Hospitals send urine and blood samples to the laboratory all day, and nurses lose time carrying them. We need an indoor delivery robot with two lockers and an arm that presses lift buttons, because most hospitals will not rebuild their lifts. Logistics firms will buy it and hire it to hospitals, so it must be easy to service on site and fit several buildings.

It shares corridors and lifts with patients, beds and trolleys. Lockers open and shut by themselves, only for the right person, and hurt no fingers. A spill must be washed out away from the robot. Staff wipe the robot daily with disinfectant. If it dies in a corridor, one person must be able to roll it away. It charges at an existing dock.

This is a middle-priced product: cost matters, but so does looking trustworthy. The maker assembles in its own hall and buys from the usual subcontractors for metal, plastics, rubber, castings and electronics.

| Target | Value |
|---|---|
| Volume | 200 a year |
| Load | 15 kg in each locker |
| Sample box, one per locker | 300 wide, 350 deep, 180 mm high |
| Size when travelling | at most 600 × 600 mm, 1,300 mm high |
| Empty mass | at most 80 kg |
| Speed on the level | at least 1 m/s |
| Ramps; sills | 5°; 10 mm |
| Stop from full speed without power, dry floor | at most 0.7 m |
| Lift buttons | 900 to 1,400 mm above floor, 5 N; also holds up a 50 g access card |
| Door force on a finger | at most 30 N |
| Running time per charge | 10 h |
| Dock contacts | centred at the rear, 186 and 210 mm above floor |
| Safety standard | ISO 13482 |

## Design

**A tall body on a small base**

Two 300 mm boxes side by side already fill the 600 mm width before any wall is drawn, so the lockers are stacked. That gives a tall body, and everything heavy must go low: battery, motors and steel in the base, an aluminium frame and thin plastic skins above. I aim for 68 kg empty, 98 kg full, but size the drive for the limit of 80 + 30 = 110 kg.

On a 5° ramp that is 110 × 9.81 × sin 5° = 94 N, plus about 16 N of rolling drag. Shared by two 170 mm wheels it needs 110 × 0.085 / 2 = 4.7 N m each. Hub motors rated at 7 N m, 15 N m peak, do it without a gearbox. At 135 rpm they give 1.2 m/s. Each has a spring-applied 8 N m brake; together they hold 2 × 8 / 0.085 = 188 N.

The drive wheels sit at mid-length, so the robot turns within about 300 mm of its centre. With the drive axle at the rear castors, the front corner would sweep over 420 mm. But two wheels and four castors on a rigid plate fail at the first sill: the castors lift the drive wheels off the floor. Sprung wheels would have one preload for both empty and full. So each drive wheel shares a rocker with its front castor, and its grip grows with the load. The pivot stands 140 mm high and 74 mm ahead of the axle, to keep the rear castors down under braking. A friction damper calms it, and rubber buffers leave the tail 10 mm down and 13 mm up.

The base is a 6 mm steel plate with a folded 2 mm steel tunnel along its middle. The tunnel holds the 35 Ah pack between the wheels, and carries the rear castors and the base's electronics.

**Seeing and touching**

A lidar on the deck would look over feet and be blocked by the arm. I leave a 40 mm slot between base and cabinet, bridged by four 20 mm posts, and the lidar and a floor camera look out there. Four distance sensors, two at each end, look down at 20° through slots 238 mm up, so they meet the floor 238 / tan 20° = 654 mm ahead, beyond the stopping distance on a dry floor. Rubber bumpers stand 8 mm proud of their steel carriers, with ribbon switches behind them.

**Doors that stay out of the corridor**

A leaf wraps round the body's corner. On a plain hinge at its side edge, opened 90°, its free edge would stand about 115 mm ahead of the front. I hang each leaf on unequal links instead, 121 and 110 mm long. It swings aside, and when open its edge is under 20 mm ahead, though the leaf bulges about 100 mm past the side.

An XM430 servo turns each crank, rated at 0.82 N m. The axes are vertical, so on a level floor it works mainly against friction, and its current limit sets the pinch. The crank runs in its own bush in the shelf; four loose pins bring it torque and nothing else. If someone leans on a leaf, the lower long link rests on an acetal arc at 78 mm radius: 100 N at its pin bends it over 43 mm, about 53 MPa in a 5 mm S355 link. A sprung solenoid bolt locks each pair.

**Reaching the buttons**

One long link would give each button height its own distance from the wall. Two 300 mm links and a wrist keep the hand level, and fold on the deck within the bumpers. At 900 mm the shoulder stands at about 155°, elbow 80°, wrist 75°, with the tip some 275 mm beyond the robot's side. At 1,400 mm they stand near 110°, 115° and −5°.

The hand's face leaves 30 mm under the camera, too little for an access card 54 mm high. So the card stands on top, behind the camera's view and the tip, in a frame that the hand's two halves close round it. One screw at the top keeps it in when the arm turns the hand over, and makes it harder to steal. With the hand level the card would stay 38 mm behind the tip's end. Nodding 30° brings its middle 96 × cos 30° + 65 × sin 30° = 116 mm ahead of the wrist, past the tip's 108 mm and 20 mm behind the frame's top edge. To hold it up at 900 mm, shoulder, elbow and wrist stand at about 158°, 77° and 51°.

Stretched out level, I estimate 3.95 N m at the shoulder, and a 50 g card adds 0.05 × 9.81 × 0.7 = 0.34. Two XM540 servos share these 4.3 N m: just over their continuous 4.2, so the arm may stretch out only for a moment, against a 21.2 N m peak. The elbow's worst press is the low one: 5 N × 0.3 m = 1.5 N m, plus about 0.7 N m of weight. That is just over its continuous 2.1 N m, for a moment, against a 10.6 N m peak. The wrist carries about 0.3 kg at 0.1 m, 0.3 N m against 0.82. Yaw needs about 0.4 N m to swing the arm up to speed and has 2. The tilting moment goes into two 6805 bearings 25 mm apart, 4.3 / 0.025 = 172 N each, not into the servo. A 1:1 gear pair lets the servo's absolute encoder read the turret itself and frees the centre for a slip ring, so no lead twists. Arm links are folded 2.5 mm aluminium channels.

**Two hundred a year**

Injection tools for skins 746 mm tall would not pay at this volume. The skins are 3 mm ABS, vacuum formed and routed; that asks for shells that lift off their form, hence a front, two sides and a rear cover. Ribs cemented inside most of them carry the screws. The lockers' liners are too deep to draw in one piece, so tray and hood meet at half height. Small covers with bosses and pockets are sintered PA12, with no tool. Plates, links and most brackets are laser cut and, where needed, folded; pivots, hubs and spindle are turned. The cabinet stands on four sawn 20 mm aluminium profiles, with 3 mm flanged shelves bolted through close holes that set their heights. Motors, castors, servos, sensors, battery and computer are bought; three circuit boards are ours.

Harnesses climb a steel spine behind the liners, tied at intervals. At the elbow a braided loop passes outside the cheeks. The stop button's two contacts drop two relays in series, which cut the drives; the wheel brakes then fall in.

**Building and opening it**

The base is built up from its plate: rear castors, rockers, motors from below, electronics, skirts, bumpers, lid. The cabinet is wired on a bench while open, gets its front shell, links, liners and leaves, and is bolted on. Side shells, deck, arm and rear cover follow, then the battery. For service the hatch lifts off after two screws, the bar behind it after two more, and the pack slides out forward. Four floor screws free a liner for washing. Pulling two knobs at the rear releases the brakes, so one person can push a dead robot. On the level that takes about 16 N; the push over a sill must still be worked out, against the 67 N at which an empty robot nods.

**Against the brief**

- Load: 15 kg per locker; the floor rests on 25 mm tubes. To be tested.
- Box: met; the mouth is 336 × 206 mm and the floor about 390 mm deep.
- Spill: missed. The liner comes out for washing, but its floor lies only 103.5 − 103 = 0.5 mm below the mouth, so a spill can run out into the robot. The mouth needs a raised sill; the box leaves 206 − 180 = 26 mm for it.
- Right person only: not shown. The bolts lock the doors, but the model has no card reader, and how the screen knows its user is still to be settled.
- Size: met, about 505 × 522 mm and 1,206 mm high, to the top of the card's frame.
- Mass: 68 kg estimated; to be weighed.
- Speed: met on dry floors, 1.2 m/s; wet ones may hold it under 1 m/s.
- Ramp: met on torque, 4.7 of 7 N m, and brakes, 94 of 188 N. Tyre grip on the slope isn't shown; it must be worked out from the wheel loads, for wet floors too.
- Sill: to be tested. I estimate 302 N of the motors' 353 N peak, and a tyre friction of 0.65, which a wet floor will not give. I ask the buyer whether wet sills count; if they do, it may need a run-up, for even with larger castors the drive wheels ask for √(85² − 75²) / 75 = 0.53.
- Stop: 0.12 m of delay plus 1.2² / (2 × 1.9) = 0.38 m, so 0.5 m at best and about 0.55 m with some slip; to be tested. A slippery floor would take it past 0.7 m. Wherever floors may be wet it must drive slower, to stop within the drop sensors' 654 mm; tests must set that speed.
- Buttons: heights met; the press is to be tested.
- Access card: met for cards of 85.6 × 54 mm, up to 2.5 mm thick; the servos can carry 50 g, and the frame's room is 87 × 55 × 2.8 mm. I ask the buyer for the card's size, for a bigger one needs a bigger frame. Reading it at the lifts is to be tested.
- Door force: estimated 9 N between leaves and 21 N at the jamb; to be tested.
- Running time: 882 Wh over 10 h allows 88 W on average. Driving takes about 102 W by the ratings, before motor losses: computer 30, brakes 2 × 0.6 × 25.2 = 30, rolling 16 × 1.2 = 19, lidar, cameras and screen 10, light ring 10, sensors and fan 3. Non-stop that is 8.6 h, a miss. I ask the buyer how long it stands between trips; if too little, the brakes need a lower holding current or the pack more capacity.
- Dock: met, strips at 186 and 210 mm.
- ISO 13482: open; it needs a risk assessment and performance levels for the safety functions, then tests.
- Disinfectant on ABS and on the acrylic light ring: to be tested.
- Cost: not costed.

Some weak spots remain. The screen stands 18 mm ahead of the front bumper, so only the sensors keep it off a glass door. The screen must go back over 18 + 8 = 26 mm, to stay behind even a squeezed bumper; the body nods as it hits, so tests must show how much further. Pushed at the deck, an empty robot tips at about 105 N from the side, and nods on to its front bumper at about 67 N from behind. Wheels and castors must stand further out and the rocker pivots further forward, with ballast low down; a leaning patient's push, still to be measured, sets how much. At 600 mm and 80 kg it stands at most 80 × 9.81 × 0.3 / 1.05 = 224 N at the deck, so a harder push would need a lower body too. Sill and stop must then be worked out anew. The arm has no brakes and sinks slowly at a stop, and only overlapping covers keep wet out of it, so its joints need seals or a wipeable sleeve. Shoulder and elbow need power-off brakes that a hand can push through; stretched out with a 50 g card, the shoulder is already just past its continuous rating, and each 0.1 kg of brake at the elbow adds 9.81 × 0.1 × 0.3 = 0.3 N m, so the arm must not wait stretched out.

**Not yet steady among patients**

The model that follows has none of these changes. Stance, screen, arm brakes and seals, liner sill, user check, running time and wet-floor speed hold up its release.

design.py (build123d, millimetres) builds the pieces and their assembly, and ends with product, the parts list, where each made piece names the folder of its shop programs. Its other words: bodies: what moves as one, the first standing still; joins: how the copies of a body hold; joints: a tree, each at 0 in the pose drawn; stops: copies that meet at the end of a range; loops: pins that close a linkage; couples: gears, screws, belts and cables; rolls: how it runs on the floor; cables: drawn only; order: each copy with the way it comes from, and how far; show: about six seconds of the product at work; along: threaded on before the wire is fixed; carries: the load of its use; yearly: how many are made in a year; spec: the ratings, loads, sizes and flows of such a product; drives: what moves each axis; tools: tool points with their payload; harnesses: wires and cables with their ends, holds and runs, cut to length. Part 1 of 5:

FILE: design.py
"""Indoor delivery robot with two lockers and a folding arm that presses lift buttons."""

import math
from contextlib import contextmanager
from functools import cache, partial

from build123d import *


# ---- Skin: one plan with bulged sides; an "offset" is measured outward from it
HALF_W, HALF_D, BULGE, CORNER = 245, 240, 1000, 85
WALL = 3  # formed skins
CREASE_R, SHOULDER_RUN = 8, 24  # blend into the 45 degree shoulders of skirt and cabinet, and their untrimmed width
SEAM, TRIM = 1, 0.2  # between skins, and at their trimmed upper and lower edges
SKIRT_Z, SKIRT_CREASE, SKIRT_TOP = 36, 248, 256
PANEL_HALF = 101  # front and rear panels of the skirt
SILL_TOP, PANEL_LIFT, EAR_X, EAR_T, EAR_SCREW = 72, 5, 84, 5, (0, -216)  # a panel lifts off the screw heads of its sill and over the bumper
PANEL_SLOT_X, PANEL_SLOT_Z, PANEL_SLOT = 51, 238, (20, 6)
DROP_SENSOR, DROP_TILT, DROP_SCREWS = (18, 10, 5), 20, (-22, -31)  # through the slots of both panels they see the floor end 760 beyond the castors
RANGER_X, RANGER_Z, RANGER_D = 130, 121, 10
RELEASE_X, RELEASE_Z, RELEASE_D, RELEASE_L, RELEASE_PULL = 150, 205, 12, 42, 24  # a knob in each skirt's rear lifts a wheel brake without current
BUMPER_TOP, BUMPER_END, BUMPER_END_R, BUMPER_TIP_R, BUMPER_OUT, BUMPER_WALL = 76, 90, 9, 22, 12, 3
BUMPER_TRAVEL = 8  # the rubber stands so far proud of its steel carrier, and the ribbon switch closes after 3.5
BUMPER_REBATE = BUMPER_OUT - BUMPER_TRAVEL + 0.5  # takes the carrier
RING_Z, RING_T, RIB_W = 291, 10, 22  # light ring; the ribs reach as far in as it does
SHELL_Z, SHELL_CREASE, SHELL_TOP = RING_Z + RING_T, 1042, 1047
SIDE_SEAM_Y = -42
REAR_HALF = 130  # rear cover
DECK_T = 3
DECK_Z = SHELL_TOP + DECK_T
SPEAKER_Y, SPEAKER_Z, SPEAKER_SIDE, SPEAKER_R, SPEAKER_SLOT, SPEAKER_LAP = 19, 964, 47, 10, (13, 2.5), 4
STOP_AT, STOP_RING_D, STOP_RING_T, STOP_WELL_D, STOP_Z = (-145, 3), 106, 2, 86, 1014
AERIAL_X, AERIAL_Y, AERIAL_TURN, AERIAL_SCREWS = 130, -113, 33, ((-26, 0), (26, 0))
AERIAL_ROWS = ((0, 88, 44, 19), (9, 85, 38, 17), (18, 81, 28, 13), (24, 76, 17, 7.5), (27, 64, 6, 2.5))  # z, length, width, corner
POD_Z, POD_BASE, POD_BASE_Y = 965, (282, 134, 44), -228
SCREEN_Y, SCREEN_UP, SCREEN_TILT, POD_FACE = -256, 4, 13, (222, 123, 14)
POD_LAND, DIMPLE_R, DIMPLE_DEPTH = 1, 10, 1.4
GLASS, DISPLAY, MICROPHONE = (180, 101), (196, 110, 7), (-104, -22)
DISPLAY_EARS = [(x, y) for x in (-102, 102) for y in (-38, 30)]
POD_SCREWS = [(x, z) for x in (-121, 121) for z in (-16, 14)]
COVER_WALL = 2  # printed covers

# ---- Chassis
BED_T, PLATE_T, STOP_T, LIGHT_T = 6, 4, 3, 2  # bottom plate, other plates, battery stops, light brackets
BOTTOM_Z, BASE_TOP_Z, FLOOR_Z = 33, 243, RING_Z - PLATE_T  # undersides of the three plates
BUMPER_Z, BED_Z, SLOT_Z = BOTTOM_Z - PLATE_T, BOTTOM_Z + BED_T, BASE_TOP_Z + PLATE_T
TUNNEL_HALF, TUNNEL_END, TUNNEL_TOP, TUNNEL_T, TUNNEL_FOOT = 74, 195, 163, 2, (-44, 84)
TUNNEL_SCREWS = [(x, y) for x in (-91, 91) for y in (-30, 70)]
BATTERY, BATTERY_GUIDE, GUIDE_LEAD_IN = (134, 300, 77), (280, 20, 4), 20  # the guides leave the pack 1 of play at each side and above
BATTERY_PAD, PAD_SQUEEZE = (110, 12, 5), 1.5  # foam at both ends grips it
RAIL, RAIL_X, RAIL_SCREW_Y, RAIL_END_SCREW = (12, BATTERY[1] + 2 * (BATTERY_PAD[2] - PAD_SQUEEZE), 40), 50, 110, 33  # on them the pack slides out over the bumper
BATTERY_Z = BED_Z + RAIL[2]
CASTOR_X, CASTOR_Y, CASTOR_H, CASTOR_D, CASTOR_TRAIL, CASTOR_BOLTS = 155, 155, 100, 75, 24, (51.5, 61.5)  # as far out as they can swivel inside the skirt
CASTOR_YS = {-1: 4 - CASTOR_Y, 1: CASTOR_Y}  # the front ones swing forward with their rockers
BRACKET_T, BRACKET_W, BRACKET_BOLT_Y, BRACKET_BOLT_Z = 5, 80, 28, 138
POST_X, POST_D, SKIRT_SCREW_X, SKIRT_SCREW_Y, SKIRT_RIB_T = 197, 16, 212, 135, 8
PANEL_SCREWS, RIB_PILOT = [(-45, -214), (45, -214)], 2.8
BUMPER_SCREWS, BUMPER_LEAD = [(-26, -196), (26, -196)], (-83, -222)
LUG_SCREW, LUG_YS, LUG_IN, TOE_SCREW = (227, -101), (-112, -88), 21, (114, -224)
WHEEL_X, WHEEL_D, WHEEL_W, AXLE_D, AXLE_FLAT, AXLE_L, BRAKE_D, BRAKE_W = 200, 170, 50, 16, 6, 85, 94, 17
LEVER_L, LEVER_W, LEVER_T, LEVER_RING, LEVER_SWING, SHEATH_STOP = 68, 10, 3, (30, 44), 20, 46  # the brakes' hand release
# Each drive wheel shares a rocker with its front castor. The pivot stands high and well ahead of the body's centre of mass,
# so even full braking leaves the rear castors on the floor
PIVOT_Y, PIVOT_Z, PIVOT_D, PIVOT_L, PIVOT_THREAD, PIVOT_BUSH_L = -74, 140, 16, 60, (12, 18), 15
PIVOT_BLOCK_YS, PIVOT_BLOCK_H = (-90, -26), 50
LINING, DAMPER_WASHER, DISC_SPRING, DISC_SPRING_H = (16.3, 30, 2), (16.3, 34, 3), (16.3, 31.5, 0.8), 1.2  # a friction damper of 4 N m on each pivot
CARRIER_X, CARRIER_W, CARRIER_YS, CARRIER_Z = 135, 40, (-68, 64), 55
CASTOR_ARM_T, CASTOR_ARM_SCREWS = 8, [(x, y) for x in (-11, 11) for y in (-57, -34)]
PILLAR, PILLAR_SCREWS = (30, 30, BASE_TOP_Z - BED_Z), [(0, -8), (0, 8)]
PILLAR_FACE = CARRIER_X - CARRIER_W / 2 - LINING[2]
CLAMP_T, CLAMP_SCREWS = 10, [(x, y) for x in (-11, 11) for y in (-15, 15)]
ROD_Y, ROD_D, FORK_W, FORK_Y, BUFFER_D, BUFFER_T, TOP_BUFFER_Z = 42, 12, 14, 33, 30, 6, 113
BUFFER_BORE = ROD_D - 0.4
SLOT_POST_D, SLOT_POSTS = 20, [(x, y) for x in (-200, 200) for y in (-52, 92)]
LIDAR_Y, LIDAR_SIDE, LIDAR_HEAD_D, LIDAR_SCREWS = -125, 77, 72, [(x, y) for x in (-28, 28) for y in (-28, 28)]
CAMERA, CAMERA_SCREWS, CAMERA_Y = (90, 25, 25), [(-22.5, 0), (22.5, 0)], -192
CAMERA_FEET = [(-35, 13), (35, 13)]
RISER_AT, GROMMET_D = (0, 168), 35
CONTACT, CONTACT_ZS, CONTACT_SCREW_X, SWITCH_Z = (80, 12, 3), (186, 210), 30, 138
BLOCK_HALF, BLOCK_ZS, BLOCK_SCREWS = 48, (116, 224), [(-20, 186), (20, 186)]
DRIVER, DRIVER_Y = (97, 150, 31), -25
DRIVER_SCREWS = [(x, y) for x in (-30, 30) for y in (-70, 70)]
BOARD_T, BOARD_R, BOARD_LIFT, BOARD_INSET = 1.6, 3, 8, 5
POWER_BOARD, POWER_BOARD_AT, SWITCH_SOCKET = (130, 110), (0, 115), (-29, 21)
BASE_BOARD, BASE_BOARD_AT = (110, 76), (0, -150)

# ---- Cabinet frame
UPRIGHT, UPRIGHT_X, UPRIGHT_YS, GROOVE_LIP = 20, 200, (-80, 120), 1.8
SHELF_T, SHELF_HALF, SHELF_BOLT, SHELF_BOLT_HOLE = 3, UPRIGHT_X - UPRIGHT / 2, 18, 5.1
ARM_PLATE_Z, ARM_PLATE_T, RIB_T = 1026, 6, 5
ARM_PLATE_TOP = ARM_PLATE_Z + ARM_PLATE_T
FRONT_PINS, SIDE_PINS = [(70, -224), (228, -80)], [(231, 10), (224, 120), (146, 215)]  # the right half's; screws of ring and ribs
DECK_SCREWS = [(x * side, y) for side in (-1, 1) for x, y in ((188, -178), (188, 178), (48, -60), (102, 204))]
INSERT_HALF, INSERT_Y, INSERT_SCREWS = 86, 27, [(x, y) for x in (-72, 72) for y in (42, 204)]  # the insert stays under the turret, so the deck comes off with the arm in place
SPINE_Y, SPINE_W, SPINE_T = 214, 84, 2
SPINE_SCREWS = [(-33, 200), (33, 200)]
FAN_Z, FAN_PITCH = 978, 50
COVER_SCREW_X, TAB, TAB_HOLE, TAB_SCREW = 100, (16, 38, 20), 12, 30  # the rear cover's brackets
COVER_WASHER = (4.2, 9, 1)
BEARER, BEARER_WALL, BEARER_END, BEARER_LS = 25, 2, 12, {"Cross bearer": 360, "Nose bearer": 120}
CROSS_BEARER_YS = (-42, 90)
BEARERS = [("Nose bearer", Pos(0, -118)), *[("Cross bearer", Location((0, y), 90)) for y in CROSS_BEARER_YS]]
COMPUTER, COMPUTER_AT = (130, 110, 48), (-100, 25)
COMPUTER_SCREWS = [(x, y) for x in (-71, 71) for y in (-35, 35)]
CONVERTER, CONVERTER_AT, CONVERTER_SCREWS = (54, 74, 32), (58, -14), [(-32, 0), (32, 0)]
HEAD_BOARD, HEAD_BOARD_AT, USB_POST = (140, 100), (100, 100), (17, -41)

# ---- Lockers: heights are from the middle shelf; the lower door drive is the upper one turned over
MID_Z = 605
DOOR_GAP, DOOR_TOP, DOOR_EDGE_Y, DOOR_R = 3, 276, -119, 59
BAY_MID, BAY_HALF, BAY_BACK, LINER_H, LINER_R, LINER_DRAFT, LINER_LIP = 133, 176, 170, 106.5, 12, 3, 13
BEZEL_IN, BEZEL_H, BEZEL_HALF, MOUTH = 8, 230, 208, (336, 206, 8)  # the bezel passes between the open leaves
JAMB_T, JAMB_Y = 2, -185  # fixed cheeks close the doorway beside it
BEZEL_SCREW_Z, BATTEN_SCREWS = 109, [(-60, -220), (60, -220)]
REBATE_NOTCH = (202, 6)
LINER_SCREW_X = 100  # four screws in its floor free a liner for washing
LAP, REBATE_H, REBATE_END_Y, ASTRAGAL_T, GLUE_LINE = 7, 22, -138, 2, 0.15  # strips behind the doorway's head and sill, and behind each seam, lap a leaf so far
MID_FACE, DRIVE_FACE = SHELF_T / 2, 2 * BAY_MID - SHELF_T / 2
CRANK_PIVOT, CRANK_PIN, GUIDE_PIVOT, GUIDE_PIN = (120, -120), (24, -194), (161, -120), (92, -206)  # right leaf, shut
CRANK_L, GUIDE_L = math.dist(CRANK_PIVOT, CRANK_PIN), math.dist(GUIDE_PIVOT, GUIDE_PIN)
LINK_T, LINK_W, LINK_ROOT, LINK_LIFT, LEAF_CARRIER_T, LEAF_RIB_T = 5, 16, 26, 4, 4, 5
PIN_D, PIN_SHOULDER, PIN_THREAD, WAVE_WASHER = 5, 6.8, (4, 4), (5.3, 10, 0.5)
GLIDE_R, GLIDE_W, GLIDE_ANGLES, GLIDE_SINK = 78, 12, (-144, -96, -48), 0.5  # a leaf's lower long link slides on this arc through its whole swing
GLIDE_END_ANGLE, GLIDE_RAMP_L, GLIDE_RAMP_ANGLE = 2, 4.5, 15  # beyond its outer screws it ends in ramps, which the guide link runs up as the leaf shuts
CRANK_HUB_D, CRANK_HUB_FLATS, CRANK_HUB_FLANGE, DOOR_STANDOFF, DRIVE_PIN = 14, 10, 22, 10, (2.1, 4, 2.5)  # the crank's own bearing in the shelf
CRANK_END_PLAY = 0.4  # at its bush's flange, before the shelf is coated
ROOT_D, ROOT_FLANGE_D, ROOT_WAVE_WASHER, PIVOT_WASHER = 10, 22, (10.5, 20, 0.5), (6.4, 18, 1.6)  # the links' fixed pivots
LEAF_CARRIER_LIFT = LINK_LIFT + LINK_T + 1
LEAF_SCREWS = [(22, -229), (128, -221)]
LATCH_Y, LATCH_D, LATCH_STROKE, LATCH_SCREWS = -203, 10, 6, [(-16, 0), (16, 0)]
LATCH_DISC_D, LATCH_DISC_T, LATCH_PLAY, PLUNGER_OUT = 28, 6, 0.6, SHELF_T + LEAF_CARRIER_LIFT - 1.5
DOOR_SWING, DOOR_OPEN = 100, 96

# ---- Arm
YAW_Y, SHOULDER_Z, UPPER_L, FORE_L, WRIST_UP = 113, 1070, 300, 300, 37
ARM_HALF, ARM_T = 23, 2.5
CHEEK = ARM_HALF - ARM_T  # inner face of the forearm's fork
UPPER_ZS, UPPER_WEB, UPPER_EAR = (-16, 10), (-250, -30), 15
FORE_ZS, FORE_WEB, FORE_RISE, FORE_HOLE = (12, 31), (0, 256), 275, (13, 22)  # the wrist's leads come out between the web's end and the rise of the fork
UPPER_COVER, FORE_COVER = (-178, -48), (124, 255)
LOOP_Y, LOOP_WINDOW = 78, (32, 22, 5)  # the elbow's cable loop leaves the right cheeks here
KNUCKLE_NOSE, KNUCKLE_SLOT, TENON_END = -26, (16, 4, 2), 50
KNUCKLE_SCREWS = [(x, y) for x in (-10, 10) for y in (16, 44)]
TURRET, TURRET_ZS, TURRET_SLOT = (153, 140, 16), (1052, 1096), 29.5
TURRET_SCREWS = [(side * x, y) for side in (-1, 1) for x, y in ((40, 53), (61, 24))]
TABLE_D, TABLE_ZS = 146, (1042, 1048)
YAW_SWING, YAW_STOP_R, DOWEL = 155, 35, (6, 14)  # a dowel under the turntable meets two in the arm plate
HAND, HAND_R, HAND_EDGE, HAND_Y = (174, 44, 72), 24, 17, 73  # its back lies so far ahead of the wrist
HAND_BACK_SCREWS = [(-54, 23), (54, 23)]
HAND_FRONT_SCREWS = [(x, -z) for x, z in HAND_BACK_SCREWS]
WRIST_SCREWS = [(x, z) for x in (-13.5, 10.5) for z in (-12, 12)]
EYE_Z, TIP_Z, STEM_D, STEM_L = 5, -16, 9, 14  # parked, the tip stays 5 inside the rear bumper
CARD, CARD_RIM, CARD_Z, CARD_SCREW = (87, 55, 2.8), 2.5, 37, (0, 95)  # room for an access card of 85.6 x 54, on top of the hand
REST_Y = -110
SPINDLE_D, SPINDLE_BORE, SPINDLE_BOLTS, HOUSING_BOLTS = 25, 16, 19, 29
YAW_BEARINGS_Z, YAW_BEARING_W = (1000, 1025), 7
GEAR_Z, GEAR_W, GEAR_MODULE, GEAR_TEETH, BACKLASH = 989, 8, 1, 45, 0.1  # one to one, so the servo's absolute encoder reads the turret itself
PINION_Y = YAW_Y - GEAR_MODULE * GEAR_TEETH
YAW_PLATE_Z, YAW_PLATE_T, YAW_POSTS = 983, 3, [(x, y) for x in (-31, 31) for y in (-40, 4)]
SLIP_RING, SLIP_FLANGE, SLIP_ROTOR, SLIP_BOLTS = (22, 48), (44, 2.4), (10, 12.4), 17.5  # the arm's leads turn with the turret, and none twists
SLIP_POSTS, SLIP_POST_L, SPINDLE_BUSH_BORE = [(-42, 0), (42, 0)], 50, 7.4

# ---- Smart servos: case width, nose and tail from the axis, depth; horn diameter, height, bolt circle, thread; side holes; face holes
XM430 = dict(width=28.5, nose=11.25, tail=35.25, depth=34, horn=20.5, horn_h=2, circle=16, thread=2, side_ys=(-4, -28), side_pitch=12,
             face=[(x, y) for x in (-11, 11) for y in (8, -32)])
XM540 = dict(width=33.5, nose=13.75, tail=44.75, depth=44, horn=26, horn_h=2.6, circle=22, thread=2.5, side_ys=(-4, -32), side_pitch=20,
             face=[(x, y) for x in (-13.5, 13.5) for y in (10.5, -41.5)])
HORN_BOSS, SOCKET_X, LOCK_WASHER = 8, 5, (2.1, 4.4, 0.5)
HORN_WASHERS = {2: (2.2, 5, 0.5), 2.5: (2.7, 6, 0.5)}  # they keep the tips of a horn's screws 0.5 off the servo's case
SERVO_FRONT = XM430["horn_h"] - CHEEK  # x of the wrist servo's faces
SERVO_BACK = SERVO_FRONT + XM430["depth"]
IDLER_SPACER_T = CHEEK - SERVO_BACK - XM430["horn_h"]
UPPER_CHEEK = XM540["depth"] / 2 + XM540["horn_h"]  # the upper arm's fork spans the elbow servo's horn and idler
UPPER_HALF = UPPER_CHEEK + ARM_T

CLEAR = {2: 2.4, 2.5: 2.9, 3: 3.4, 4: 4.5, 5: 5.5, 6: 6.6}  # ISO 273, medium
CLINCH_HOLE, TIE_HOLE, TIE_PITCH = {3: 4.2, 4: 5.4, 5: 6.4, 6: 8.75}, 4.2, 11
EDGE_BREAK = 0.3  # chamfer on the open cut edges of sheet pieces that are too long for the tumbler
CUT, KEEP = Mode.SUBTRACT, Mode.INTERSECT
FAR = 1200


# ======== Features that many pieces share


def block(xs, ys, zs, mode=Mode.ADD):
    """A box between the given limits."""
    with Locations((min(xs), min(ys), min(zs))):
        Box(*(abs(b - a) for a, b in (xs, ys, zs)), align=Align.MIN, mode=mode)


def boss(d, z0, z1, spots=((0, 0),), mode=Mode.ADD):
    """Cylinders along the z of each spot."""
    with Locations(*spots), Locations((0, 0, (z0 + z1) / 2)):
        Cylinder(d / 2, abs(z1 - z0), mode=mode)


def holes(d, spots=((0, 0),), depth=None):
    with Locations(*spots):
        Hole(d / 2, depth)


def countersinks(thread, spots, depth, deeper=0):
    """Clearance holes for ISO 10642 heads, down the z of each spot."""
    with Locations(*spots):
        CounterSinkHole(CLEAR[thread] / 2, 1.12 * thread + deeper, depth, 90)


def tie_holes(spots, depth=5):
    """Two holes for a cable tie at each spot; the bundle runs along its x."""
    with Locations(*spots), GridLocations(0, TIE_PITCH, 1, 2):
        Hole(TIE_HOLE / 2, depth)


def lathe_section(*points):
    """Half section through (diameter, z) points."""
    with BuildSketch(Plane.XZ) as section:
        with BuildLine():
            Polyline(*[(d / 2, z) for d, z in points], close=True)
        make_face()
    return section.sketch


def flange(width, height, t, radius):
    """A sheet that lies on z = 0 and ends at y = 0 is bent up here: the bend and its leg, whose outside is y = 0."""
    reach = radius + t
    with BuildPart() as bent:
        with BuildSketch(Plane.YZ):
            with Locations((-reach, reach)):
                Circle(reach)
                Circle(radius, mode=CUT)
                Rectangle(reach, reach, align=(Align.MIN, Align.MAX), mode=KEEP)
            with Locations((-t, reach)):
                Rectangle(t, height - reach, align=Align.MIN)
        extrude(amount=width / 2, both=True)
    return bent.part


def ring(radius, count, start=45):
    return [(radius * math.cos(a), radius * math.sin(a)) for a in (math.radians(start + 360 * k / count) for k in range(count))]


def corners(x, y):
    return [(-x, -y), (x, -y), (-x, y), (x, y)]


def both_sides(spots):
    return [(side * x, y) for side in (-1, 1) for x, y in spots]


def both_ends(spots):
    return [(end * x, end * y) for end in (1, -1) for x, y in spots]


def shifted(spots, by):
    return [(x + by[0], y + by[1]) for x, y in spots]


def board_holes(size):
    return corners(size[0] / 2 - BOARD_INSET, size[1] / 2 - BOARD_INSET) + ([USB_POST] if size == HEAD_BOARD else [])


def facing(at, way, across=None):
    """The place at a point whose z points that way."""
    return Location(Plane(at, x_dir=across, z_dir=way))


def on_front(x, z, offset=0):
    """The place on the front's bulge: z outward, y up."""
    angle = math.asin(x / BULGE)
    out = Vector(math.sin(angle), -math.cos(angle))
    return facing(Vector(0, BULGE - HALF_D, z) + out * (BULGE + offset), out, (-out.Y, out.X, 0))


UP, DOWN, LEFT, RIGHT, FRONT, REAR = (0, 0, 1), (0, 0, -1), (-1, 0, 0), (1, 0, 0), (0, -1, 0), (0, 1, 0)
ABOUT, OVER, FLIP = Rot(0, 0, 180), Rot(0, 180, 0), Rot(180, 0, 0)
SCREEN = Pos(0, SCREEN_Y, SCREEN_UP) * Rot(90 - SCREEN_TILT, 0, 0)  # the pod's face, from the pod's middle


@cache
def plan(offset=0):
    with BuildSketch() as outline:
        Rectangle(FAR, FAR)
        for centre in ((BULGE - HALF_W, 0), (HALF_W - BULGE, 0), (0, BULGE - HALF_D), (0, HALF_D - BULGE)):
            with Locations(Location(centre, 45)):
                Circle(BULGE + offset, mode=KEEP)
        fillet(outline.vertices(), CORNER + offset)
    return outline.sketch


def band(outer, inner, xs=(-FAR, FAR), ys=(-FAR, FAR)):
    """The strip between two offsets of the plan, within the limits."""
    with BuildSketch() as strip:
        add(plan(outer))
        if inner is not None:
            add(plan(inner), mode=CUT)
        with Locations((xs[0], ys[0])):
            Rectangle(xs[1] - xs[0], ys[1] - ys[0], align=Align.MIN, mode=KEEP)
    return strip.sketch


@cache
def drum(offset, crease):
    """The plan as a solid that turns in at 45 degrees above the crease."""
    with BuildPart() as body:
        with BuildSketch(Plane.XY.offset(-60)):
            add(plan(offset))
        extrude(amount=60 + crease + offset * math.tan(math.pi / 8) + SHOULDER_RUN)
        chamfer(body.edges().group_by(Axis.Z)[-1], SHOULDER_RUN)
        fillet(body.edges().filter_by(Plane.XY).group_by(Axis.Z)[-2], CREASE_R + offset)
    return body.part


def skin(crease, xs, ys, top):
    """The part of the formed skin within the limits, from z = 0 up."""
    add(drum(0, crease))
    block(xs, ys, (TRIM, top - TRIM), KEEP)
    add(drum(-WALL, crease), mode=CUT)


def mirrored(piece):
    with BuildPart() as other:
        add(piece)
        mirror(about=Plane.YZ, mode=Mode.REPLACE)
    return other.part


# ======== Skin


def door_outline(gap=0):
    """A pair of doors, one above the other, seen from the side; y is from the middle shelf."""
    with BuildSketch() as outline:
        with Locations((DOOR_EDGE_Y - HALF_D, 0)):
            RectangleRounded(2 * (HALF_D + gap), 2 * (DOOR_TOP + gap), DOOR_R + gap)
    return outline.sketch


def screen_cutout():
    with BuildSketch() as outline:
        with Locations((0, POD_Z + 6 - SHELL_Z)):
            RectangleRounded(218, 110, 8)
    return outline.sketch


def speaker_outline(gap=0):
    with BuildSketch() as outline:
        with Locations((SPEAKER_Y, 0)):
            RectangleRounded(SPEAKER_SIDE + 2 * gap, SPEAKER_SIDE + 2 * gap, SPEAKER_R + gap)
    return outline.sketch


def speaker_opening():
    return Pos(0, SPEAKER_Z - SHELL_Z) * speaker_outline(SEAM)


def vent_slots():
    with BuildSketch() as slots:
        with Locations((0, FAN_Z - SHELL_Z)), GridLocations(76, 11, 3, 6):
            SlotOverall(60, 5)
    return slots.sketch


def contact_window():
    with BuildSketch() as outline:
        with Locations((0, (sum(BLOCK_ZS) - PANEL_LIFT) / 2 - SILL_TOP)):
            RectangleRounded(2 * BLOCK_HALF + 3, BLOCK_ZS[1] - BLOCK_ZS[0] + 3 + PANEL_LIFT, 7.5)
    return outline.sketch


SHELF_TOPS = (MID_Z - DRIVE_FACE, MID_Z + MID_FACE, MID_Z + DRIVE_FACE + SHELF_T)


def make_front_shell():
    with BuildPart() as shell:
        skin(SHELL_CREASE - SHELL_Z, (-FAR, FAR), (-FAR, SIDE_SEAM_Y - SEAM / 2), SHELL_TOP - SHELL_Z)
        with BuildSketch(Plane.YZ), Locations((0, MID_Z - SHELL_Z)):
            add(door_outline(DOOR_GAP))
        extrude(amount=FAR, both=True, mode=CUT)
        with BuildSketch(Plane.XZ):
            add(screen_cutout())
            with Locations(*shifted(POD_SCREWS, (0, POD_Z - SHELL_Z))):
                Circle(2)
        extrude(amount=FAR, mode=CUT)
    return shell.part


def make_door_rebate():  # a strip glued behind the routed edge
    with BuildPart() as rebate:
        extrude(band(-WALL - GLUE_LINE, -2 * WALL - GLUE_LINE, ys=(-FAR, REBATE_END_Y)), REBATE_H)
        holes(12, [facing((x, 0, depth - 6), FRONT) for x, depth in both_sides([REBATE_NOTCH])])  # an open leaf's pin comes out here
    return rebate.part


def make_right_shell():
    with BuildPart() as shell:
        skin(SHELL_CREASE - SHELL_Z, (REAR_HALF + SEAM, FAR), (SIDE_SEAM_Y + SEAM / 2, FAR), SHELL_TOP - SHELL_Z)
    return shell.part


def make_left_shell():
    with BuildPart() as shell:
        add(mirrored(make_right_shell()))
        with BuildSketch(Plane.YZ):
            add(speaker_opening())
        extrude(amount=-FAR, mode=CUT)
    return shell.part


def make_rear_cover():
    with BuildPart() as cover:
        skin(SHELL_CREASE - SHELL_Z, (-REAR_HALF, REAR_HALF), (0, FAR), SHELL_TOP - SHELL_Z)
        with BuildSketch(Plane.XZ):
            add(vent_slots())
            with Locations(*both_sides([(COVER_SCREW_X, z + TAB_HOLE - SHELL_Z) for z in SHELF_TOPS])):
                Circle(2.5)
        extrude(amount=-FAR, mode=CUT)
    return cover.part


def make_front_rib(foot=False):
    """The top rib is screwed down; the foot rib drops over the heads of the light ring's screws."""
    with BuildPart() as rib:
        extrude(band(-WALL, -RIB_W, ys=(-FAR, SIDE_SEAM_Y - 4)), RIB_T)
        holes(7.6 if foot else CLEAR[4], both_sides(FRONT_PINS))
    return rib.part


def make_side_rib(foot=False):
    with BuildPart() as rib:
        extrude(band(-WALL, -RIB_W, (REAR_HALF + 4, FAR), (SIDE_SEAM_Y + 4, FAR)), RIB_T)
        holes(7.6 if foot else CLEAR[4], SIDE_PINS)
    return rib.part


RELEASES = {side: ABOUT * on_front(-side * RELEASE_X, RELEASE_Z) for side in (-1, 1)}


def make_side_skirt(release=RELEASES[1]):
    with BuildPart() as skirt:
        skin(SKIRT_CREASE - SKIRT_Z, (PANEL_HALF + SEAM, FAR), (-FAR, FAR), SKIRT_TOP - SKIRT_Z)
        holes(RANGER_D + 0.5, [facing((RANGER_X, 0, RANGER_Z - SKIRT_Z), REAR)])
        holes(RELEASE_D + 0.5, [Pos(0, 0, -SKIRT_Z) * release], 2 * WALL)
    return skirt.part


def make_left_skirt():
    """The right one's forming turned about, with the knob's hole at its other end."""
    return make_side_skirt(ABOUT * RELEASES[-1])


def panel_slots():
    with BuildSketch() as slots:
        with Locations(*both_sides([(PANEL_SLOT_X, PANEL_SLOT_Z - SILL_TOP)])):
            SlotOverall(*PANEL_SLOT)
    return slots.sketch


def make_skirt_panel(openings):
    with BuildPart() as panel:
        skin(SKIRT_CREASE - SILL_TOP, (-PANEL_HALF, PANEL_HALF), (-FAR, 0), SKIRT_TOP - SILL_TOP)
        with BuildSketch(Plane.XZ):
            add(openings)
        extrude(amount=FAR, mode=CUT)
    return panel.part


def make_battery_hatch():
    return make_skirt_panel(panel_slots())


def make_rear_panel():
    return make_skirt_panel(contact_window() + panel_slots())


def make_skirt_rib():
    with BuildPart() as rib:
        with BuildSketch():
            add(band(-WALL, -13, (PANEL_HALF + 5, FAR)))
            for end in (-1, 1):
                add(band(-WALL, -32, (0, FAR), (end * SKIRT_SCREW_Y - 10, end * SKIRT_SCREW_Y + 10)))
        extrude(amount=SKIRT_RIB_T)
        holes(RIB_PILOT, [(SKIRT_SCREW_X, -SKIRT_SCREW_Y), (SKIRT_SCREW_X, SKIRT_SCREW_Y)])
    return rib.part


def make_panel_sill():  # backs the bumper under a panel
    with BuildPart() as sill:
        extrude(band(0, -WALL, (-PANEL_HALF, PANEL_HALF), (-FAR, 0)), SILL_TOP - SKIRT_Z - TRIM)
    return sill.part


def make_panel_rib(foot=False):
    """The sill's ribs take screws; the panel's foot drops over the heads of the upper two."""
    with BuildPart() as rib:
        extrude(band(-WALL, -34, (-76, 76), (-FAR, 0)), SKIRT_RIB_T)
        holes(7.2 if foot else RIB_PILOT, PANEL_SCREWS)
    return rib.part


def make_panel_ear():
    """Lies on the base's top plate at z = 0, where a hex key reaches its screw through the lidar's slot."""
    with BuildPart() as ear:
        block((-11, 11), (-HALF_D, EAR_SCREW[1] + 8), (-12, EAR_T))
        add(drum(-WALL, SKIRT_CREASE - SLOT_Z), mode=KEEP)
        block((-FAR, FAR), (12 - HALF_D, 0), (-FAR, 0), CUT)
        holes(5, [EAR_SCREW])
    return ear.part


def make_skirt_lug():  # carries a bumper's end
    with BuildPart() as lug:
        extrude(band(-WALL, -LUG_IN, (0, FAR), LUG_YS), SKIRT_RIB_T)
        holes(RIB_PILOT, [LUG_SCREW])
    return lug.part


def make_skirt_toe():  # ties the skirt's lower corner to the bumper's carrier
    with BuildPart() as toe:
        extrude(band(-WALL, -15, (TOE_SCREW[0] - 8, TOE_SCREW[0] + 8), (-FAR, 0)), SKIRT_RIB_T)
        holes(RIB_PILOT, [TOE_SCREW])
    return toe.part


def bumper_side(end, height, corner):
    """The bumper's outline from the side, rounded off at its ends."""
    with BuildSketch(Plane.YZ) as outline:
        with Locations((-end, 0)):
            Rectangle(HALF_D, height, align=(Align.MAX, Align.MIN))
        fillet(outline.vertices().group_by(Axis.X)[-1].sort_by(Axis.Y)[-1], corner)
    return outline.sketch


def bumper_body():
    height = BUMPER_TOP - BUMPER_Z
    with BuildPart() as body:
        extrude(band(BUMPER_OUT, 1, ys=(-FAR, -BUMPER_END)), height)
        fillet(body.edges().filter_by(GeomType.CIRCLE).group_by(Axis.Z)[-1], 4.5)
        with BuildSketch() as ends:
            add(band(BUMPER_OUT + 0.1, None, ys=(-FAR, -BUMPER_END)))
            fillet(ends.vertices().group_by(Axis.Y)[-1], BUMPER_END_R)
        extrude(amount=2 * height, mode=KEEP)
        extrude(bumper_side(BUMPER_END - 1, height + 1, BUMPER_TIP_R), FAR, both=True, mode=KEEP)
        extrude(band(2, 0.5 - WALL, ys=(-FAR, -BUMPER_END)), PLATE_T + 2.5)  # the foot that is bonded to the carrier
    return body.part


def bumper_room():  # takes the ribbon switch
    with BuildPart() as room:
        extrude(band(BUMPER_OUT - BUMPER_WALL, 1 + BUMPER_WALL, ys=(-FAR, -BUMPER_END - 2 * BUMPER_WALL)), BUMPER_TOP - BUMPER_Z - BUMPER_WALL)
        chamfer(room.edges().filter_by(GeomType.CIRCLE).group_by(Axis.Z)[-1], 1)
        extrude(bumper_side(BUMPER_END + WALL, BUMPER_TOP - BUMPER_Z - WALL + 1, BUMPER_TIP_R - WALL), FAR, both=True, mode=KEEP)
    return room.part


def make_bumper():
    """Its outer wall hangs free in front of the carrier's edge."""
    with BuildPart() as bumper:
        add(bumper_body())
        add(bumper_room(), mode=CUT)
        extrude(plan(BUMPER_REBATE), PLATE_T, mode=CUT)
    return bumper.part


def make_diffuser(ys, pins):
    with BuildPart() as diffuser:
        extrude(band(0, -RIB_W, ys=ys), RING_T)
        holes(5, both_sides(pins))
    return diffuser.part


def make_front_diffuser():
    return make_diffuser((-FAR, SIDE_SEAM_Y - SEAM / 2), FRONT_PINS)


def make_rear_diffuser():
    return make_diffuser((SIDE_SEAM_Y + SEAM / 2, FAR), SIDE_PINS)


AERIALS = [Pos(side * AERIAL_X, AERIAL_Y) * Rot(0, 0, 90 + side * (90 - AERIAL_TURN)) for side in (-1, 1)]


def insert_outline(gap=0):
    with BuildSketch() as outline:
        with Locations((0, HALF_D + INSERT_Y)):
            RectangleRounded(2 * (INSERT_HALF + gap), 2 * (HALF_D + gap), 12 + gap)
    return outline.sketch


def make_deck():
    with BuildPart() as deck:
        extrude(plan(-6), DECK_T)
        extrude(insert_outline(0.3), DECK_T, mode=CUT)
        holes(STOP_WELL_D, [STOP_AT])
        holes(CLEAR[3], [at * Pos(spot) for at in AERIALS for spot in AERIAL_SCREWS])
        holes(14, AERIALS)
        countersinks(3, [(x, y, DECK_T) for x, y in DECK_SCREWS], DECK_T)
    return deck.part


def make_deck_insert():
    with BuildPart() as insert:
        extrude(plan(-6), DECK_T)
        extrude(insert_outline(), DECK_T, mode=KEEP)
        holes(TABLE_D + 3, [(0, YAW_Y)])
        countersinks(3, [(x, y, DECK_T) for x, y in INSERT_SCREWS], DECK_T)
    return insert.part


def make_stop_ring():
    with BuildPart() as rim:
        boss(STOP_RING_D, 0, STOP_RING_T)
        holes(STOP_WELL_D)
    return rim.part


STOP_SCREWS = ring(52, 3, 0)


def make_stop_well():
    """Its floor is the stop button's panel, at z = 0."""
    seat, top, floor_d, outside = ARM_PLATE_TOP - STOP_Z, SHELL_TOP - STOP_Z - 0.3, 74, STOP_WELL_D + 2 * COVER_WALL
    with BuildPart() as well:
        revolve(lathe_section((22.3, 0), (floor_d, 0), (STOP_WELL_D, 8), (STOP_WELL_D, top), (outside, top), (outside, seat + 3), (114, seat + 3), (114, seat),
                              (outside, seat), (outside, 7), (floor_d + 2, -COVER_WALL), (22.3, -COVER_WALL)), Axis.Z)  # IEC 60947-5-1 panel hole
        holes(CLEAR[4], STOP_SCREWS)
    return well.part


def aerial_body(wall):
    with BuildPart() as body:
        for z, length, width, corner in AERIAL_ROWS[: -1 if wall else None]:
            with BuildSketch(Plane.XY.offset(z - wall / 4)):
                RectangleRounded(length - 2 * wall, width - 2 * wall, corner - wall)
        loft()
    return body.part


def make_aerial_pod():
    with BuildPart() as pod:
        add(aerial_body(0))
        add(aerial_body(COVER_WALL + 0.5), mode=CUT)
        boss(7, 0, 24.5, AERIAL_SCREWS)
        block((-25, 25), (2, 4), (6, 24.5))  # carries the aerial
        holes(2.3, AERIAL_SCREWS, 9)
    return pod.part


def pod_body(wall):
    with BuildPart() as body:
        with BuildSketch(Plane.XZ.offset(-POD_BASE_Y)):
            RectangleRounded(POD_BASE[0] - 3 * wall, POD_BASE[1] - 2 * wall, POD_BASE[2] - wall)
        with BuildSketch(Plane(SCREEN).offset(-wall)):
            RectangleRounded(POD_FACE[0] - 2 * wall, POD_FACE[1] - 2 * wall, POD_FACE[2] - wall)
        loft()
    return body.part


def make_screen_pod():
    posts = [facing((x, POD_BASE_Y, z), FRONT) for x, z in POD_SCREWS]
    ears = [SCREEN * Pos(spot) for spot in DISPLAY_EARS]
    dimple = SCREEN * Pos(-POD_FACE[0] / 2 + 1, 0, DIMPLE_R - DIMPLE_DEPTH)
    with BuildPart() as room:
        add(pod_body(COVER_WALL))
        with Locations(dimple):
            Sphere(DIMPLE_R + COVER_WALL, mode=CUT)
        boss(8, -1, 40, posts, CUT)
        boss(7, -COVER_WALL - DISPLAY[2] + 1, 0, ears, CUT)
    with BuildPart() as pod:
        add(pod_body(0))
        extrude(Pos(0, -POD_LAND) * plan(0), POD_BASE[1], both=True, mode=CUT)
        back = pod.faces().filter_by(GeomType.CYLINDER).sort_by(SortBy.AREA)[-1]
        extrude(back, POD_LAND, dir=REAR)  # the flanks meet the shell with a square land instead of a feather edge
        add(room.part, mode=CUT)
        with BuildSketch(Plane(SCREEN)):
            Rectangle(GLASS[0] + 0.6, GLASS[1] + 0.6)
        extrude(amount=-2 * COVER_WALL, mode=CUT)
        with Locations(dimple):  # for the thumb, on the left rim
            Sphere(DIMPLE_R, mode=CUT)
        holes(2, [SCREEN * Pos(MICROPHONE)], 2 * COVER_WALL)
        boss(1.7, -10, -1.5, ears, CUT)
        boss(2.3, -7.5, 1, [on_front(x, z) * FLIP for x, z in POD_SCREWS], CUT)
    return pod.part


def make_right_leaf():
    """The upper right and the lower left leaf."""
    with BuildPart() as leaf:
        extrude(band(0, -WALL, (SEAM, FAR), (-FAR, 0)), FAR / 2)
        with BuildSketch(Plane.YZ):
            add(door_outline())
            Rectangle(FAR, DOOR_GAP, mode=CUT)
        extrude(amount=FAR, mode=KEEP)
    return leaf.part


def make_left_leaf():
    return mirrored(make_right_leaf())


def make_astragal():
    """Glued behind one leaf's edge; it closes the seam, so that no wire reaches the latch."""
    with BuildPart() as strip:
        block((-LAP - SEAM, LAP + SEAM), (DOOR_GAP / 2, DOOR_TOP - LAP - DOOR_GAP), (0, ASTRAGAL_T))
    return strip.part


def mouth():
    with BuildSketch() as outline:
        RectangleRounded(*MOUTH)
    return outline.sketch


def make_bezel():
    with BuildPart() as bezel:
        extrude(band(-BEZEL_IN, -BEZEL_IN - WALL, (-BEZEL_HALF, BEZEL_HALF), (-FAR, 0)), BEZEL_H / 2, both=True)
        with BuildSketch(Plane.XZ):
            add(mouth())
            with Locations((0, BEZEL_SCREW_Z)):
                Circle(1.25)
        extrude(amount=FAR, mode=CUT)
    return bezel.part


BATTEN_PILOT = on_front(0, RIB_T / 2, -BEZEL_IN - WALL)


def make_bezel_batten():
    with BuildPart() as batten:
        extrude(band(-BEZEL_IN - WALL, -BEZEL_IN - WALL - 14, (-120, 120), (-FAR, 0)), RIB_T)
        holes(1.7, [BATTEN_PILOT], 9)
        holes(CLEAR[3], BATTEN_SCREWS)
    return batten.part


@cache
def liner_form(wall):
    """The shape that a liner half lies on, grown by wall: a drafted tub upside down on its flange."""
    front = -HALF_D - 30
    with BuildPart() as form:
        with BuildSketch(Plane.XY.offset(wall)), Locations((0, (BAY_BACK + front) / 2)):
            RectangleRounded(2 * (BAY_HALF + wall), BAY_BACK - front + 2 * wall, 2 * LINER_R + wall)
        extrude(amount=LINER_H - WALL, taper=LINER_DRAFT)
        fillet(form.edges().group_by(Axis.Z)[-1], LINER_R + wall)
        block((-BAY_HALF - 70, BAY_HALF + 70), (front - 70, BAY_BACK + 70), (-20, wall))
        fillet(form.faces().filter_by(Plane.XY).sort_by(Axis.Z)[1].inner_wires()[0].edges(), 2 * WALL - wall)
    return form.part


@cache
def liner_tub():  # a liner is too deep to draw in one piece; tray and hood meet at half height
    with BuildPart() as tub:
        add(liner_form(WALL))
        extrude(band(-BEZEL_IN - WALL, None, (-BAY_HALF - LINER_LIP, BAY_HALF + LINER_LIP), (-FAR, BAY_BACK + LINER_LIP)), 2 * LINER_H, mode=KEEP)
        add(liner_form(0), mode=CUT)
    return tub.part


LINER_SCREWS = both_sides([(LINER_SCREW_X, y) for y in CROSS_BEARER_YS])


def make_liner_tray():
    with BuildPart() as tray:
        add(liner_tub())
        holes(5, LINER_SCREWS)
    return tray.part


LAMP_Y, LAMP, WINDOW_T = 126, (240, 12, 7), 2  # a lamp stays on the shelf above and shines through the hood, so a liner has no lead


def lamp_opening(lap=0):
    with BuildSketch() as outline:
        with Locations((0, LAMP_Y)):
            RectangleRounded(LAMP[0] + 2 * lap, 36 + 2 * lap, 12 + lap)
    return outline.sketch


def make_liner_hood():
    with BuildPart() as hood:
        add(liner_tub())
        holes(3, BATTEN_SCREWS)
        extrude(lamp_opening(), 2 * LINER_H, mode=CUT)
    return hood.part


def make_lamp_window():
    with BuildPart() as window:
        extrude(lamp_opening(7), WINDOW_T)
    return window.part


def make_speaker_cover():
    """Lies flush in the left shell, glued by its rim; the sound comes out through two slots at the top and two at the bottom."""
    with BuildPart() as rim:
        extrude(Plane.YZ * speaker_outline(SPEAKER_LAP), -FAR)
        extrude(band(-WALL, -WALL - 1.5), SPEAKER_SIDE, both=True, mode=KEEP)
    with BuildPart() as cover:
        extrude(Plane.YZ * speaker_outline(), -FAR)
        extrude(band(0, -WALL - 1), SPEAKER_SIDE, both=True, mode=KEEP)
        add(rim.part)
        with BuildSketch(Plane.YZ), Locations((SPEAKER_Y, 0)), GridLocations(SPEAKER_SLOT[0] + 4, SPEAKER_SIDE - SEAM, 2, 2):
            SlotOverall(*SPEAKER_SLOT)
        extrude(amount=-FAR, mode=CUT)
    return cover.part


def make_speaker_holder():
    inside = -HALF_W + WALL + 3
    with BuildPart() as holder:
        extrude(Plane.YZ.offset(-HALF_W) * speaker_outline(SPEAKER_LAP + 4.5), WALL + 7)
        extrude(Plane.YZ.offset(inside) * speaker_outline(SPEAKER_LAP + 0.5), -10, mode=CUT)
        seat = [facing((inside + 2, SPEAKER_Y, 0), RIGHT)]
        holes(35, seat)
        boss(40.3, 0, 5, seat, CUT)
        extrude(plan(-WALL), SPEAKER_SIDE, both=True, mode=KEEP)
    return holder.part


# ======== Chassis

RODS, BASE_POSTS = both_sides([(CARRIER_X, ROD_Y)]), both_sides([(POST_X, CASTOR_Y)])
PILLAR_AT = PILLAR_FACE - PILLAR[0] / 2, PIVOT_Y
FRAME_SCREWS = RODS + both_sides(shifted(PILLAR_SCREWS, PILLAR_AT))
SKIRT_SCREWS, RAIL_SCREWS = corners(SKIRT_SCREW_X, SKIRT_SCREW_Y), corners(RAIL_X, RAIL_SCREW_Y)
BRACKET_BOLT_YS = CASTOR_Y - BRACKET_BOLT_Y, CASTOR_Y + BRACKET_BOLT_Y
UPRIGHTS = both_sides([(UPRIGHT_X, y) for y in UPRIGHT_YS])
EARS = [on_front(x, 0) * on_front(0, 0).inverse() for x in (-EAR_X, EAR_X)]
DROP_WINDOWS = {(end, side): turn * on_front(-end * side * PANEL_SLOT_X, PANEL_SLOT_Z) for end, turn in ((-1, Pos()), (1, ABOUT)) for side in (-1, 1)}
DROP_EYE = Pos(0, 0, -WALL / 2) * Rot(DROP_TILT, 0, 0) * Pos(0, 0, -7)
DROP_PILOTS = [facing((0, BASE_TOP_Z - PANEL_SLOT_Z, z), REAR) for z in DROP_SCREWS]
WHEEL_TIES = {side: facing((side * TUNNEL_HALF, -25, 146), (side, 0, 0), UP) for side in (-1, 1)}
BUMPER_TIES = {end: facing((end * TUNNEL_HALF, end * (TUNNEL_END - 12), 72), (end, 0, 0), UP) for end in (-1, 1)}
BED_TIES = [facing((0, y, BED_Z), UP, REAR) for y in (-120, 0, 120)]
ROOF_STANDOFFS = shifted(board_holes(POWER_BOARD), POWER_BOARD_AT) + shifted(board_holes(BASE_BOARD), BASE_BOARD_AT)
ROOF_NUTS = shifted(DRIVER_SCREWS, (0, DRIVER_Y)) + BLOCK_SCREWS
ROOF_TIE = facing((57, -25, TUNNEL_TOP), UP, REAR)
SLOT_TIES = [facing((x, y, SLOT_Z), UP, REAR) for x, y in ((-54, -110), (-34, 10), (-34, 100))]


def make_bottom_plate():
    """Open under the axle clamps, so that a wheel comes out downward."""
    with BuildPart() as plate:
        with BuildSketch() as cross:
            Rectangle(2 * TUNNEL_HALF + 8, FAR)
            Rectangle(2 * PILLAR_FACE, PILLAR[1] - 2 * PIVOT_Y + 4)
            with Locations((0, ROD_Y)):
                Rectangle(2 * CARRIER_X + BUFFER_D + 2, BUFFER_D + 2)
            fillet(cross.vertices(), 6)
            add(plan(-WALL - 1), mode=KEEP)
        extrude(amount=BED_T)
        holes(5, TUNNEL_SCREWS + both_ends(BUMPER_SCREWS))
        holes(CLEAR[5], RAIL_SCREWS)
        holes(CLEAR[6], FRAME_SCREWS)
        holes(CLEAR[4], both_ends(PANEL_SCREWS))
        tie_holes([Pos(0, 0, -BOTTOM_Z) * tie for tie in BED_TIES], BED_T)
    return plate.part

def make_battery_tunnel():
    height, bend = TUNNEL_TOP - BED_Z, 2 * TUNNEL_T
    with BuildPart() as tunnel:
        block((0, TUNNEL_HALF - bend), (-TUNNEL_END, TUNNEL_END), (height - TUNNEL_T, height))
        with Locations(Pos(TUNNEL_HALF, 0, height) * Rot(0, 0, 90) * FLIP):
            add(flange(2 * TUNNEL_END, height - 2 * bend, TUNNEL_T, TUNNEL_T))
        block((TUNNEL_HALF - TUNNEL_T, TUNNEL_HALF), TUNNEL_FOOT, (bend, 2 * bend))
        with Locations(facing((TUNNEL_HALF - TUNNEL_T, sum(TUNNEL_FOOT) / 2, 0), RIGHT, FRONT)):  # foot
            add(flange(TUNNEL_FOOT[1] - TUNNEL_FOOT[0], 28, TUNNEL_T, TUNNEL_T))
        mirror(about=Plane.YZ)
        holes(CLEAR[5], [(x, y, 0) for x, y in TUNNEL_SCREWS], 5)
        holes(CLINCH_HOLE[5], [facing((0, y, BRACKET_BOLT_Z - BED_Z), RIGHT) for y in BRACKET_BOLT_YS])
        holes(CLINCH_HOLE[3], ROOF_STANDOFFS)
        holes(CLINCH_HOLE[4], ROOF_NUTS)
        tie_holes([Pos(0, 0, -BED_Z) * tie for tie in (*WHEEL_TIES.values(), *BUMPER_TIES.values(), ROOF_TIE)])
    return tunnel.part


RAIL_TAPS = [facing((0, end * y, z), way or (0, end, 0)) for end in (-1, 1) for y, z, way in ((RAIL_SCREW_Y, 0, DOWN), (RAIL[1] / 2, RAIL_END_SCREW, None))]


def make_battery_rail():
    with BuildPart() as rail:
        with BuildSketch():
            Rectangle(*RAIL[:2])
        extrude(amount=RAIL[2])
        holes(5, RAIL_TAPS, THREAD_DEPTH)
    return rail.part


def make_battery_stop(height=76):
    """Screwed to the rails' ends. The rear one is so high that it meets the handle of a pack that is put in backward."""
    with BuildPart() as stop:
        with BuildSketch(), Locations((0, height / 2 - 8)):
            RectangleRounded(2 * RAIL_X + 20, height, 5)
        extrude(amount=STOP_T)
        holes(CLEAR[5], both_sides([(RAIL_X, 0)]))
    return stop.part


def make_battery_bar():
    return make_battery_stop(28)


def make_battery_pad():
    with BuildPart() as pad:
        with BuildSketch():
            RectangleRounded(*BATTERY_PAD)
        extrude(amount=BATTERY_PAD[2])
    return pad.part


def make_battery_guide():
    length, width, t = BATTERY_GUIDE
    with BuildPart() as guide:
        with BuildSketch(Plane.XZ):
            Polygon((0, 0), (length / 2, 0), (length / 2, 1), (length / 2 - GUIDE_LEAD_IN, t), (0, t), align=None)
            mirror(about=Plane.YZ)
        extrude(amount=width / 2, both=True)
    return guide.part


def make_castor_bracket():
    """About the castor's swivel axis, its flange toward -x."""
    wall, radius, ear = TUNNEL_HALF - CASTOR_X, 6, (SKIRT_SCREW_X - CASTOR_X, CASTOR_Y - SKIRT_SCREW_Y)
    with BuildPart() as bracket:
        with BuildSketch() as outline:
            with Locations((wall + radius + BRACKET_T, 0)):
                Rectangle(ear[0] + 8.5 - wall - radius - BRACKET_T, BRACKET_W, align=(Align.MIN, Align.CENTER))
            fillet(outline.vertices().group_by(Axis.X)[-1], 22)
        extrude(amount=BRACKET_T)
        with Locations(Pos(wall, 0) * Rot(0, 0, 90)):
            add(flange(BRACKET_W, BRACKET_BOLT_Z + 12 - CASTOR_H, BRACKET_T, radius))
        holes(8.5, corners(CASTOR_BOLTS[0] / 2, CASTOR_BOLTS[1] / 2))
        holes(CLEAR[6], [(POST_X - CASTOR_X, 0)])
        holes(CLEAR[4], [(ear[0], -ear[1]), ear])
        holes(CLEAR[5], [facing((wall, y, BRACKET_BOLT_Z - CASTOR_H), LEFT) for y in (-BRACKET_BOLT_Y, BRACKET_BOLT_Y)])
    return bracket.part


AXLE_UP = WHEEL_D / 2 - CARRIER_Z
CLAMP_SEAT = AXLE_UP - AXLE_FLAT + 1  # the clamp bears on the axle's flat, 1 short of this face
CLAMP_W, THREAD_DEPTH = 44, 15


def make_wheel_carrier():
    height = CASTOR_H - CARRIER_Z
    with BuildPart() as carrier:
        block((-CARRIER_W / 2, CARRIER_W / 2), CARRIER_YS, (0, height))
        block((-FAR, FAR), (-CLAMP_W / 2 - 1, CLAMP_W / 2 + 1), (0, CLAMP_SEAT), CUT)
        with BuildSketch(Plane.YZ):
            SlotCenterToCenter(2 * AXLE_UP, AXLE_D + 0.05, rotation=90)
        extrude(amount=CARRIER_W, both=True, mode=CUT)
        with BuildSketch(), Locations((0, CARRIER_YS[1])):
            SlotCenterToCenter(2 * (CARRIER_YS[1] - FORK_Y), FORK_W, rotation=90)
        extrude(amount=height, mode=CUT)
        holes(5, [(x, y, CLAMP_SEAT) for x, y in CLAMP_SCREWS], THREAD_DEPTH)
        holes(6, [(x, y, height) for x, y in CASTOR_ARM_SCREWS], THREAD_DEPTH)
    return carrier.part


def make_castor_arm():
    """The rocker's front half, about the carrier's middle; the left one is turned over."""
    half, castor = CARRIER_W / 2, (CASTOR_X - CARRIER_X, CASTOR_YS[-1])
    outer, front, back = castor[0] + 38, castor[1] - 43, castor[1] + 43
    nose, heel = PIVOT_BLOCK_YS
    with BuildPart() as arm:
        with BuildSketch() as outline:
            Polygon((-half, heel), (-half, front), (outer, front), (outer, back), (half, nose), (half, heel), align=None)
            fillet(outline.vertices(), 6)
        extrude(amount=CASTOR_ARM_T)
        holes(8.5, shifted(corners(CASTOR_BOLTS[0] / 2, CASTOR_BOLTS[1] / 2), castor))
        holes(CLEAR[6], CASTOR_ARM_SCREWS)
    return arm.part


PIVOT_UP = PIVOT_Z - CASTOR_H - CASTOR_ARM_T
PIVOT_SEAT = PIVOT_L - CARRIER_W - 2 * LINING[2] - DAMPER_WASHER[2] - DISC_SPRING_H  # its depth sets the disc spring


def make_pivot_block():
    """Stands on the castor arm; four screws clamp both to the carrier."""
    with BuildPart() as pivot:
        block((-CARRIER_W / 2, CARRIER_W / 2), PIVOT_BLOCK_YS, (0, PIVOT_BLOCK_H))
        holes(PIVOT_D + 2, [facing((0, PIVOT_Y, PIVOT_UP), RIGHT)])  # bushes, H7
        holes(CLEAR[6], CASTOR_ARM_SCREWS)
    return pivot.part


def make_damper_washer():
    return make_tube(*DAMPER_WASHER)


def make_rocker_pillar():
    pivot = [facing((PILLAR[0] / 2, 0, PIVOT_Z - BED_Z), RIGHT)]
    with BuildPart() as pillar:
        with BuildSketch():
            Rectangle(*PILLAR[:2])
        extrude(amount=PILLAR[2])
        holes(PIVOT_THREAD[0], pivot)
        holes(PIVOT_D, pivot, PIVOT_SEAT)  # takes the shoulder of an ISO 7379 screw, H7
        holes(6, [(x, y, z) for x, y in PILLAR_SCREWS for z in (0, PILLAR[2])], THREAD_DEPTH)
    return pillar.part


def make_axle_clamp():
    with BuildPart() as clamp:
        with BuildSketch():
            RectangleRounded(CARRIER_W, CLAMP_W, 4)
        extrude(amount=CLAMP_T)
        holes(CLEAR[5], CLAMP_SCREWS)
    return clamp.part


def make_post(d, length):
    """A round bar with an M6 hole in each end."""
    with BuildPart() as post:
        boss(d, 0, length)
        holes(6, [(0, 0, 0), (0, 0, length)], THREAD_DEPTH)
    return post.part


def make_tie_rod():
    return make_post(ROD_D, BASE_TOP_Z - BED_Z)


def make_base_post():
    return make_post(POST_D, BASE_TOP_Z - CASTOR_H - BRACKET_T)


def make_slot_post():
    return make_post(SLOT_POST_D, FLOOR_Z - SLOT_Z)


SLEEVE_L = BASE_TOP_Z - TOP_BUFFER_Z - BUFFER_T
SLEEVE_OUTLINE = [(18, SLEEVE_L), (20, SLEEVE_L - 1), (20, 5), (BUFFER_D - 1, 5), (BUFFER_D - 1, 0)]


def make_buffer_sleeve():
    """Props the upper buffer against the top plate."""
    with BuildPart() as sleeve:
        revolve(lathe_section((ROD_D + 0.5, SLEEVE_L), *SLEEVE_OUTLINE, (ROD_D + 0.5, 0)), Axis.Z)
    return sleeve.part


def make_tube(bore, d, length):
    with BuildPart() as tube:
        boss(d, 0, length)
        holes(bore)
    return tube.part


def make_buffer():
    return make_tube(BUFFER_BORE, BUFFER_D, BUFFER_T)


def make_base_top_plate():
    with BuildPart() as plate:
        extrude(plan(-14), PLATE_T)
        holes(CLEAR[6], FRAME_SCREWS + BASE_POSTS + SLOT_POSTS)
        holes(4, [turn * ear * Pos(EAR_SCREW) for turn in (Pos(), ABOUT) for ear in EARS])
        holes(CLEAR[3], [Pos(0, 0, -BASE_TOP_Z) * window * pilot for window in DROP_WINDOWS.values() for pilot in DROP_PILOTS])
        holes(CLEAR[4], SKIRT_SCREWS + shifted(CAMERA_FEET, (0, CAMERA_Y)))
        holes(CLEAR[3], shifted(LIDAR_SCREWS, (0, LIDAR_Y)))
        holes(GROMMET_D, [RISER_AT])
        tie_holes([Pos(0, 0, -BASE_TOP_Z) * tie for tie in SLOT_TIES])
    return plate.part


def make_drop_holder():
    """Hangs under the top plate; about its window, z outward."""
    length, height, depth = DROP_SENSOR
    with BuildPart() as holder:
        block((-length / 2, length / 2), (-5, BASE_TOP_Z - PANEL_SLOT_Z), (DROP_SCREWS[1] - 5, -10))
        with Locations(DROP_EYE):
            block((-length, length), (-height / 2, height), (-depth, depth), CUT)
        holes(2.3, DROP_PILOTS)
    return holder.part


def make_lidar_plate():
    """Lifts the scan plane over the floor camera."""
    with BuildPart() as plate:
        with BuildSketch():
            RectangleRounded(LIDAR_SIDE, LIDAR_SIDE, 16)
        extrude(amount=PLATE_T)
        holes(4, LIDAR_SCREWS)
    return plate.part


CAMERA_UP = 15


def make_camera_bracket():
    t = LIGHT_T
    with BuildPart() as bracket:
        block((-42, 42), (2 * t, 20), (0, t))
        with Locations(ABOUT):
            add(flange(84, CAMERA_UP + 7, t, t))
        block((-6, 6), (0, t), (CAMERA_UP - 6.5, 2 * CAMERA_UP), CUT)  # the camera's plug
        holes(CLINCH_HOLE[4], CAMERA_FEET)
        holes(CLEAR[3], [facing((x, 0, CAMERA_UP), FRONT) for x, _ in CAMERA_SCREWS])
    return bracket.part
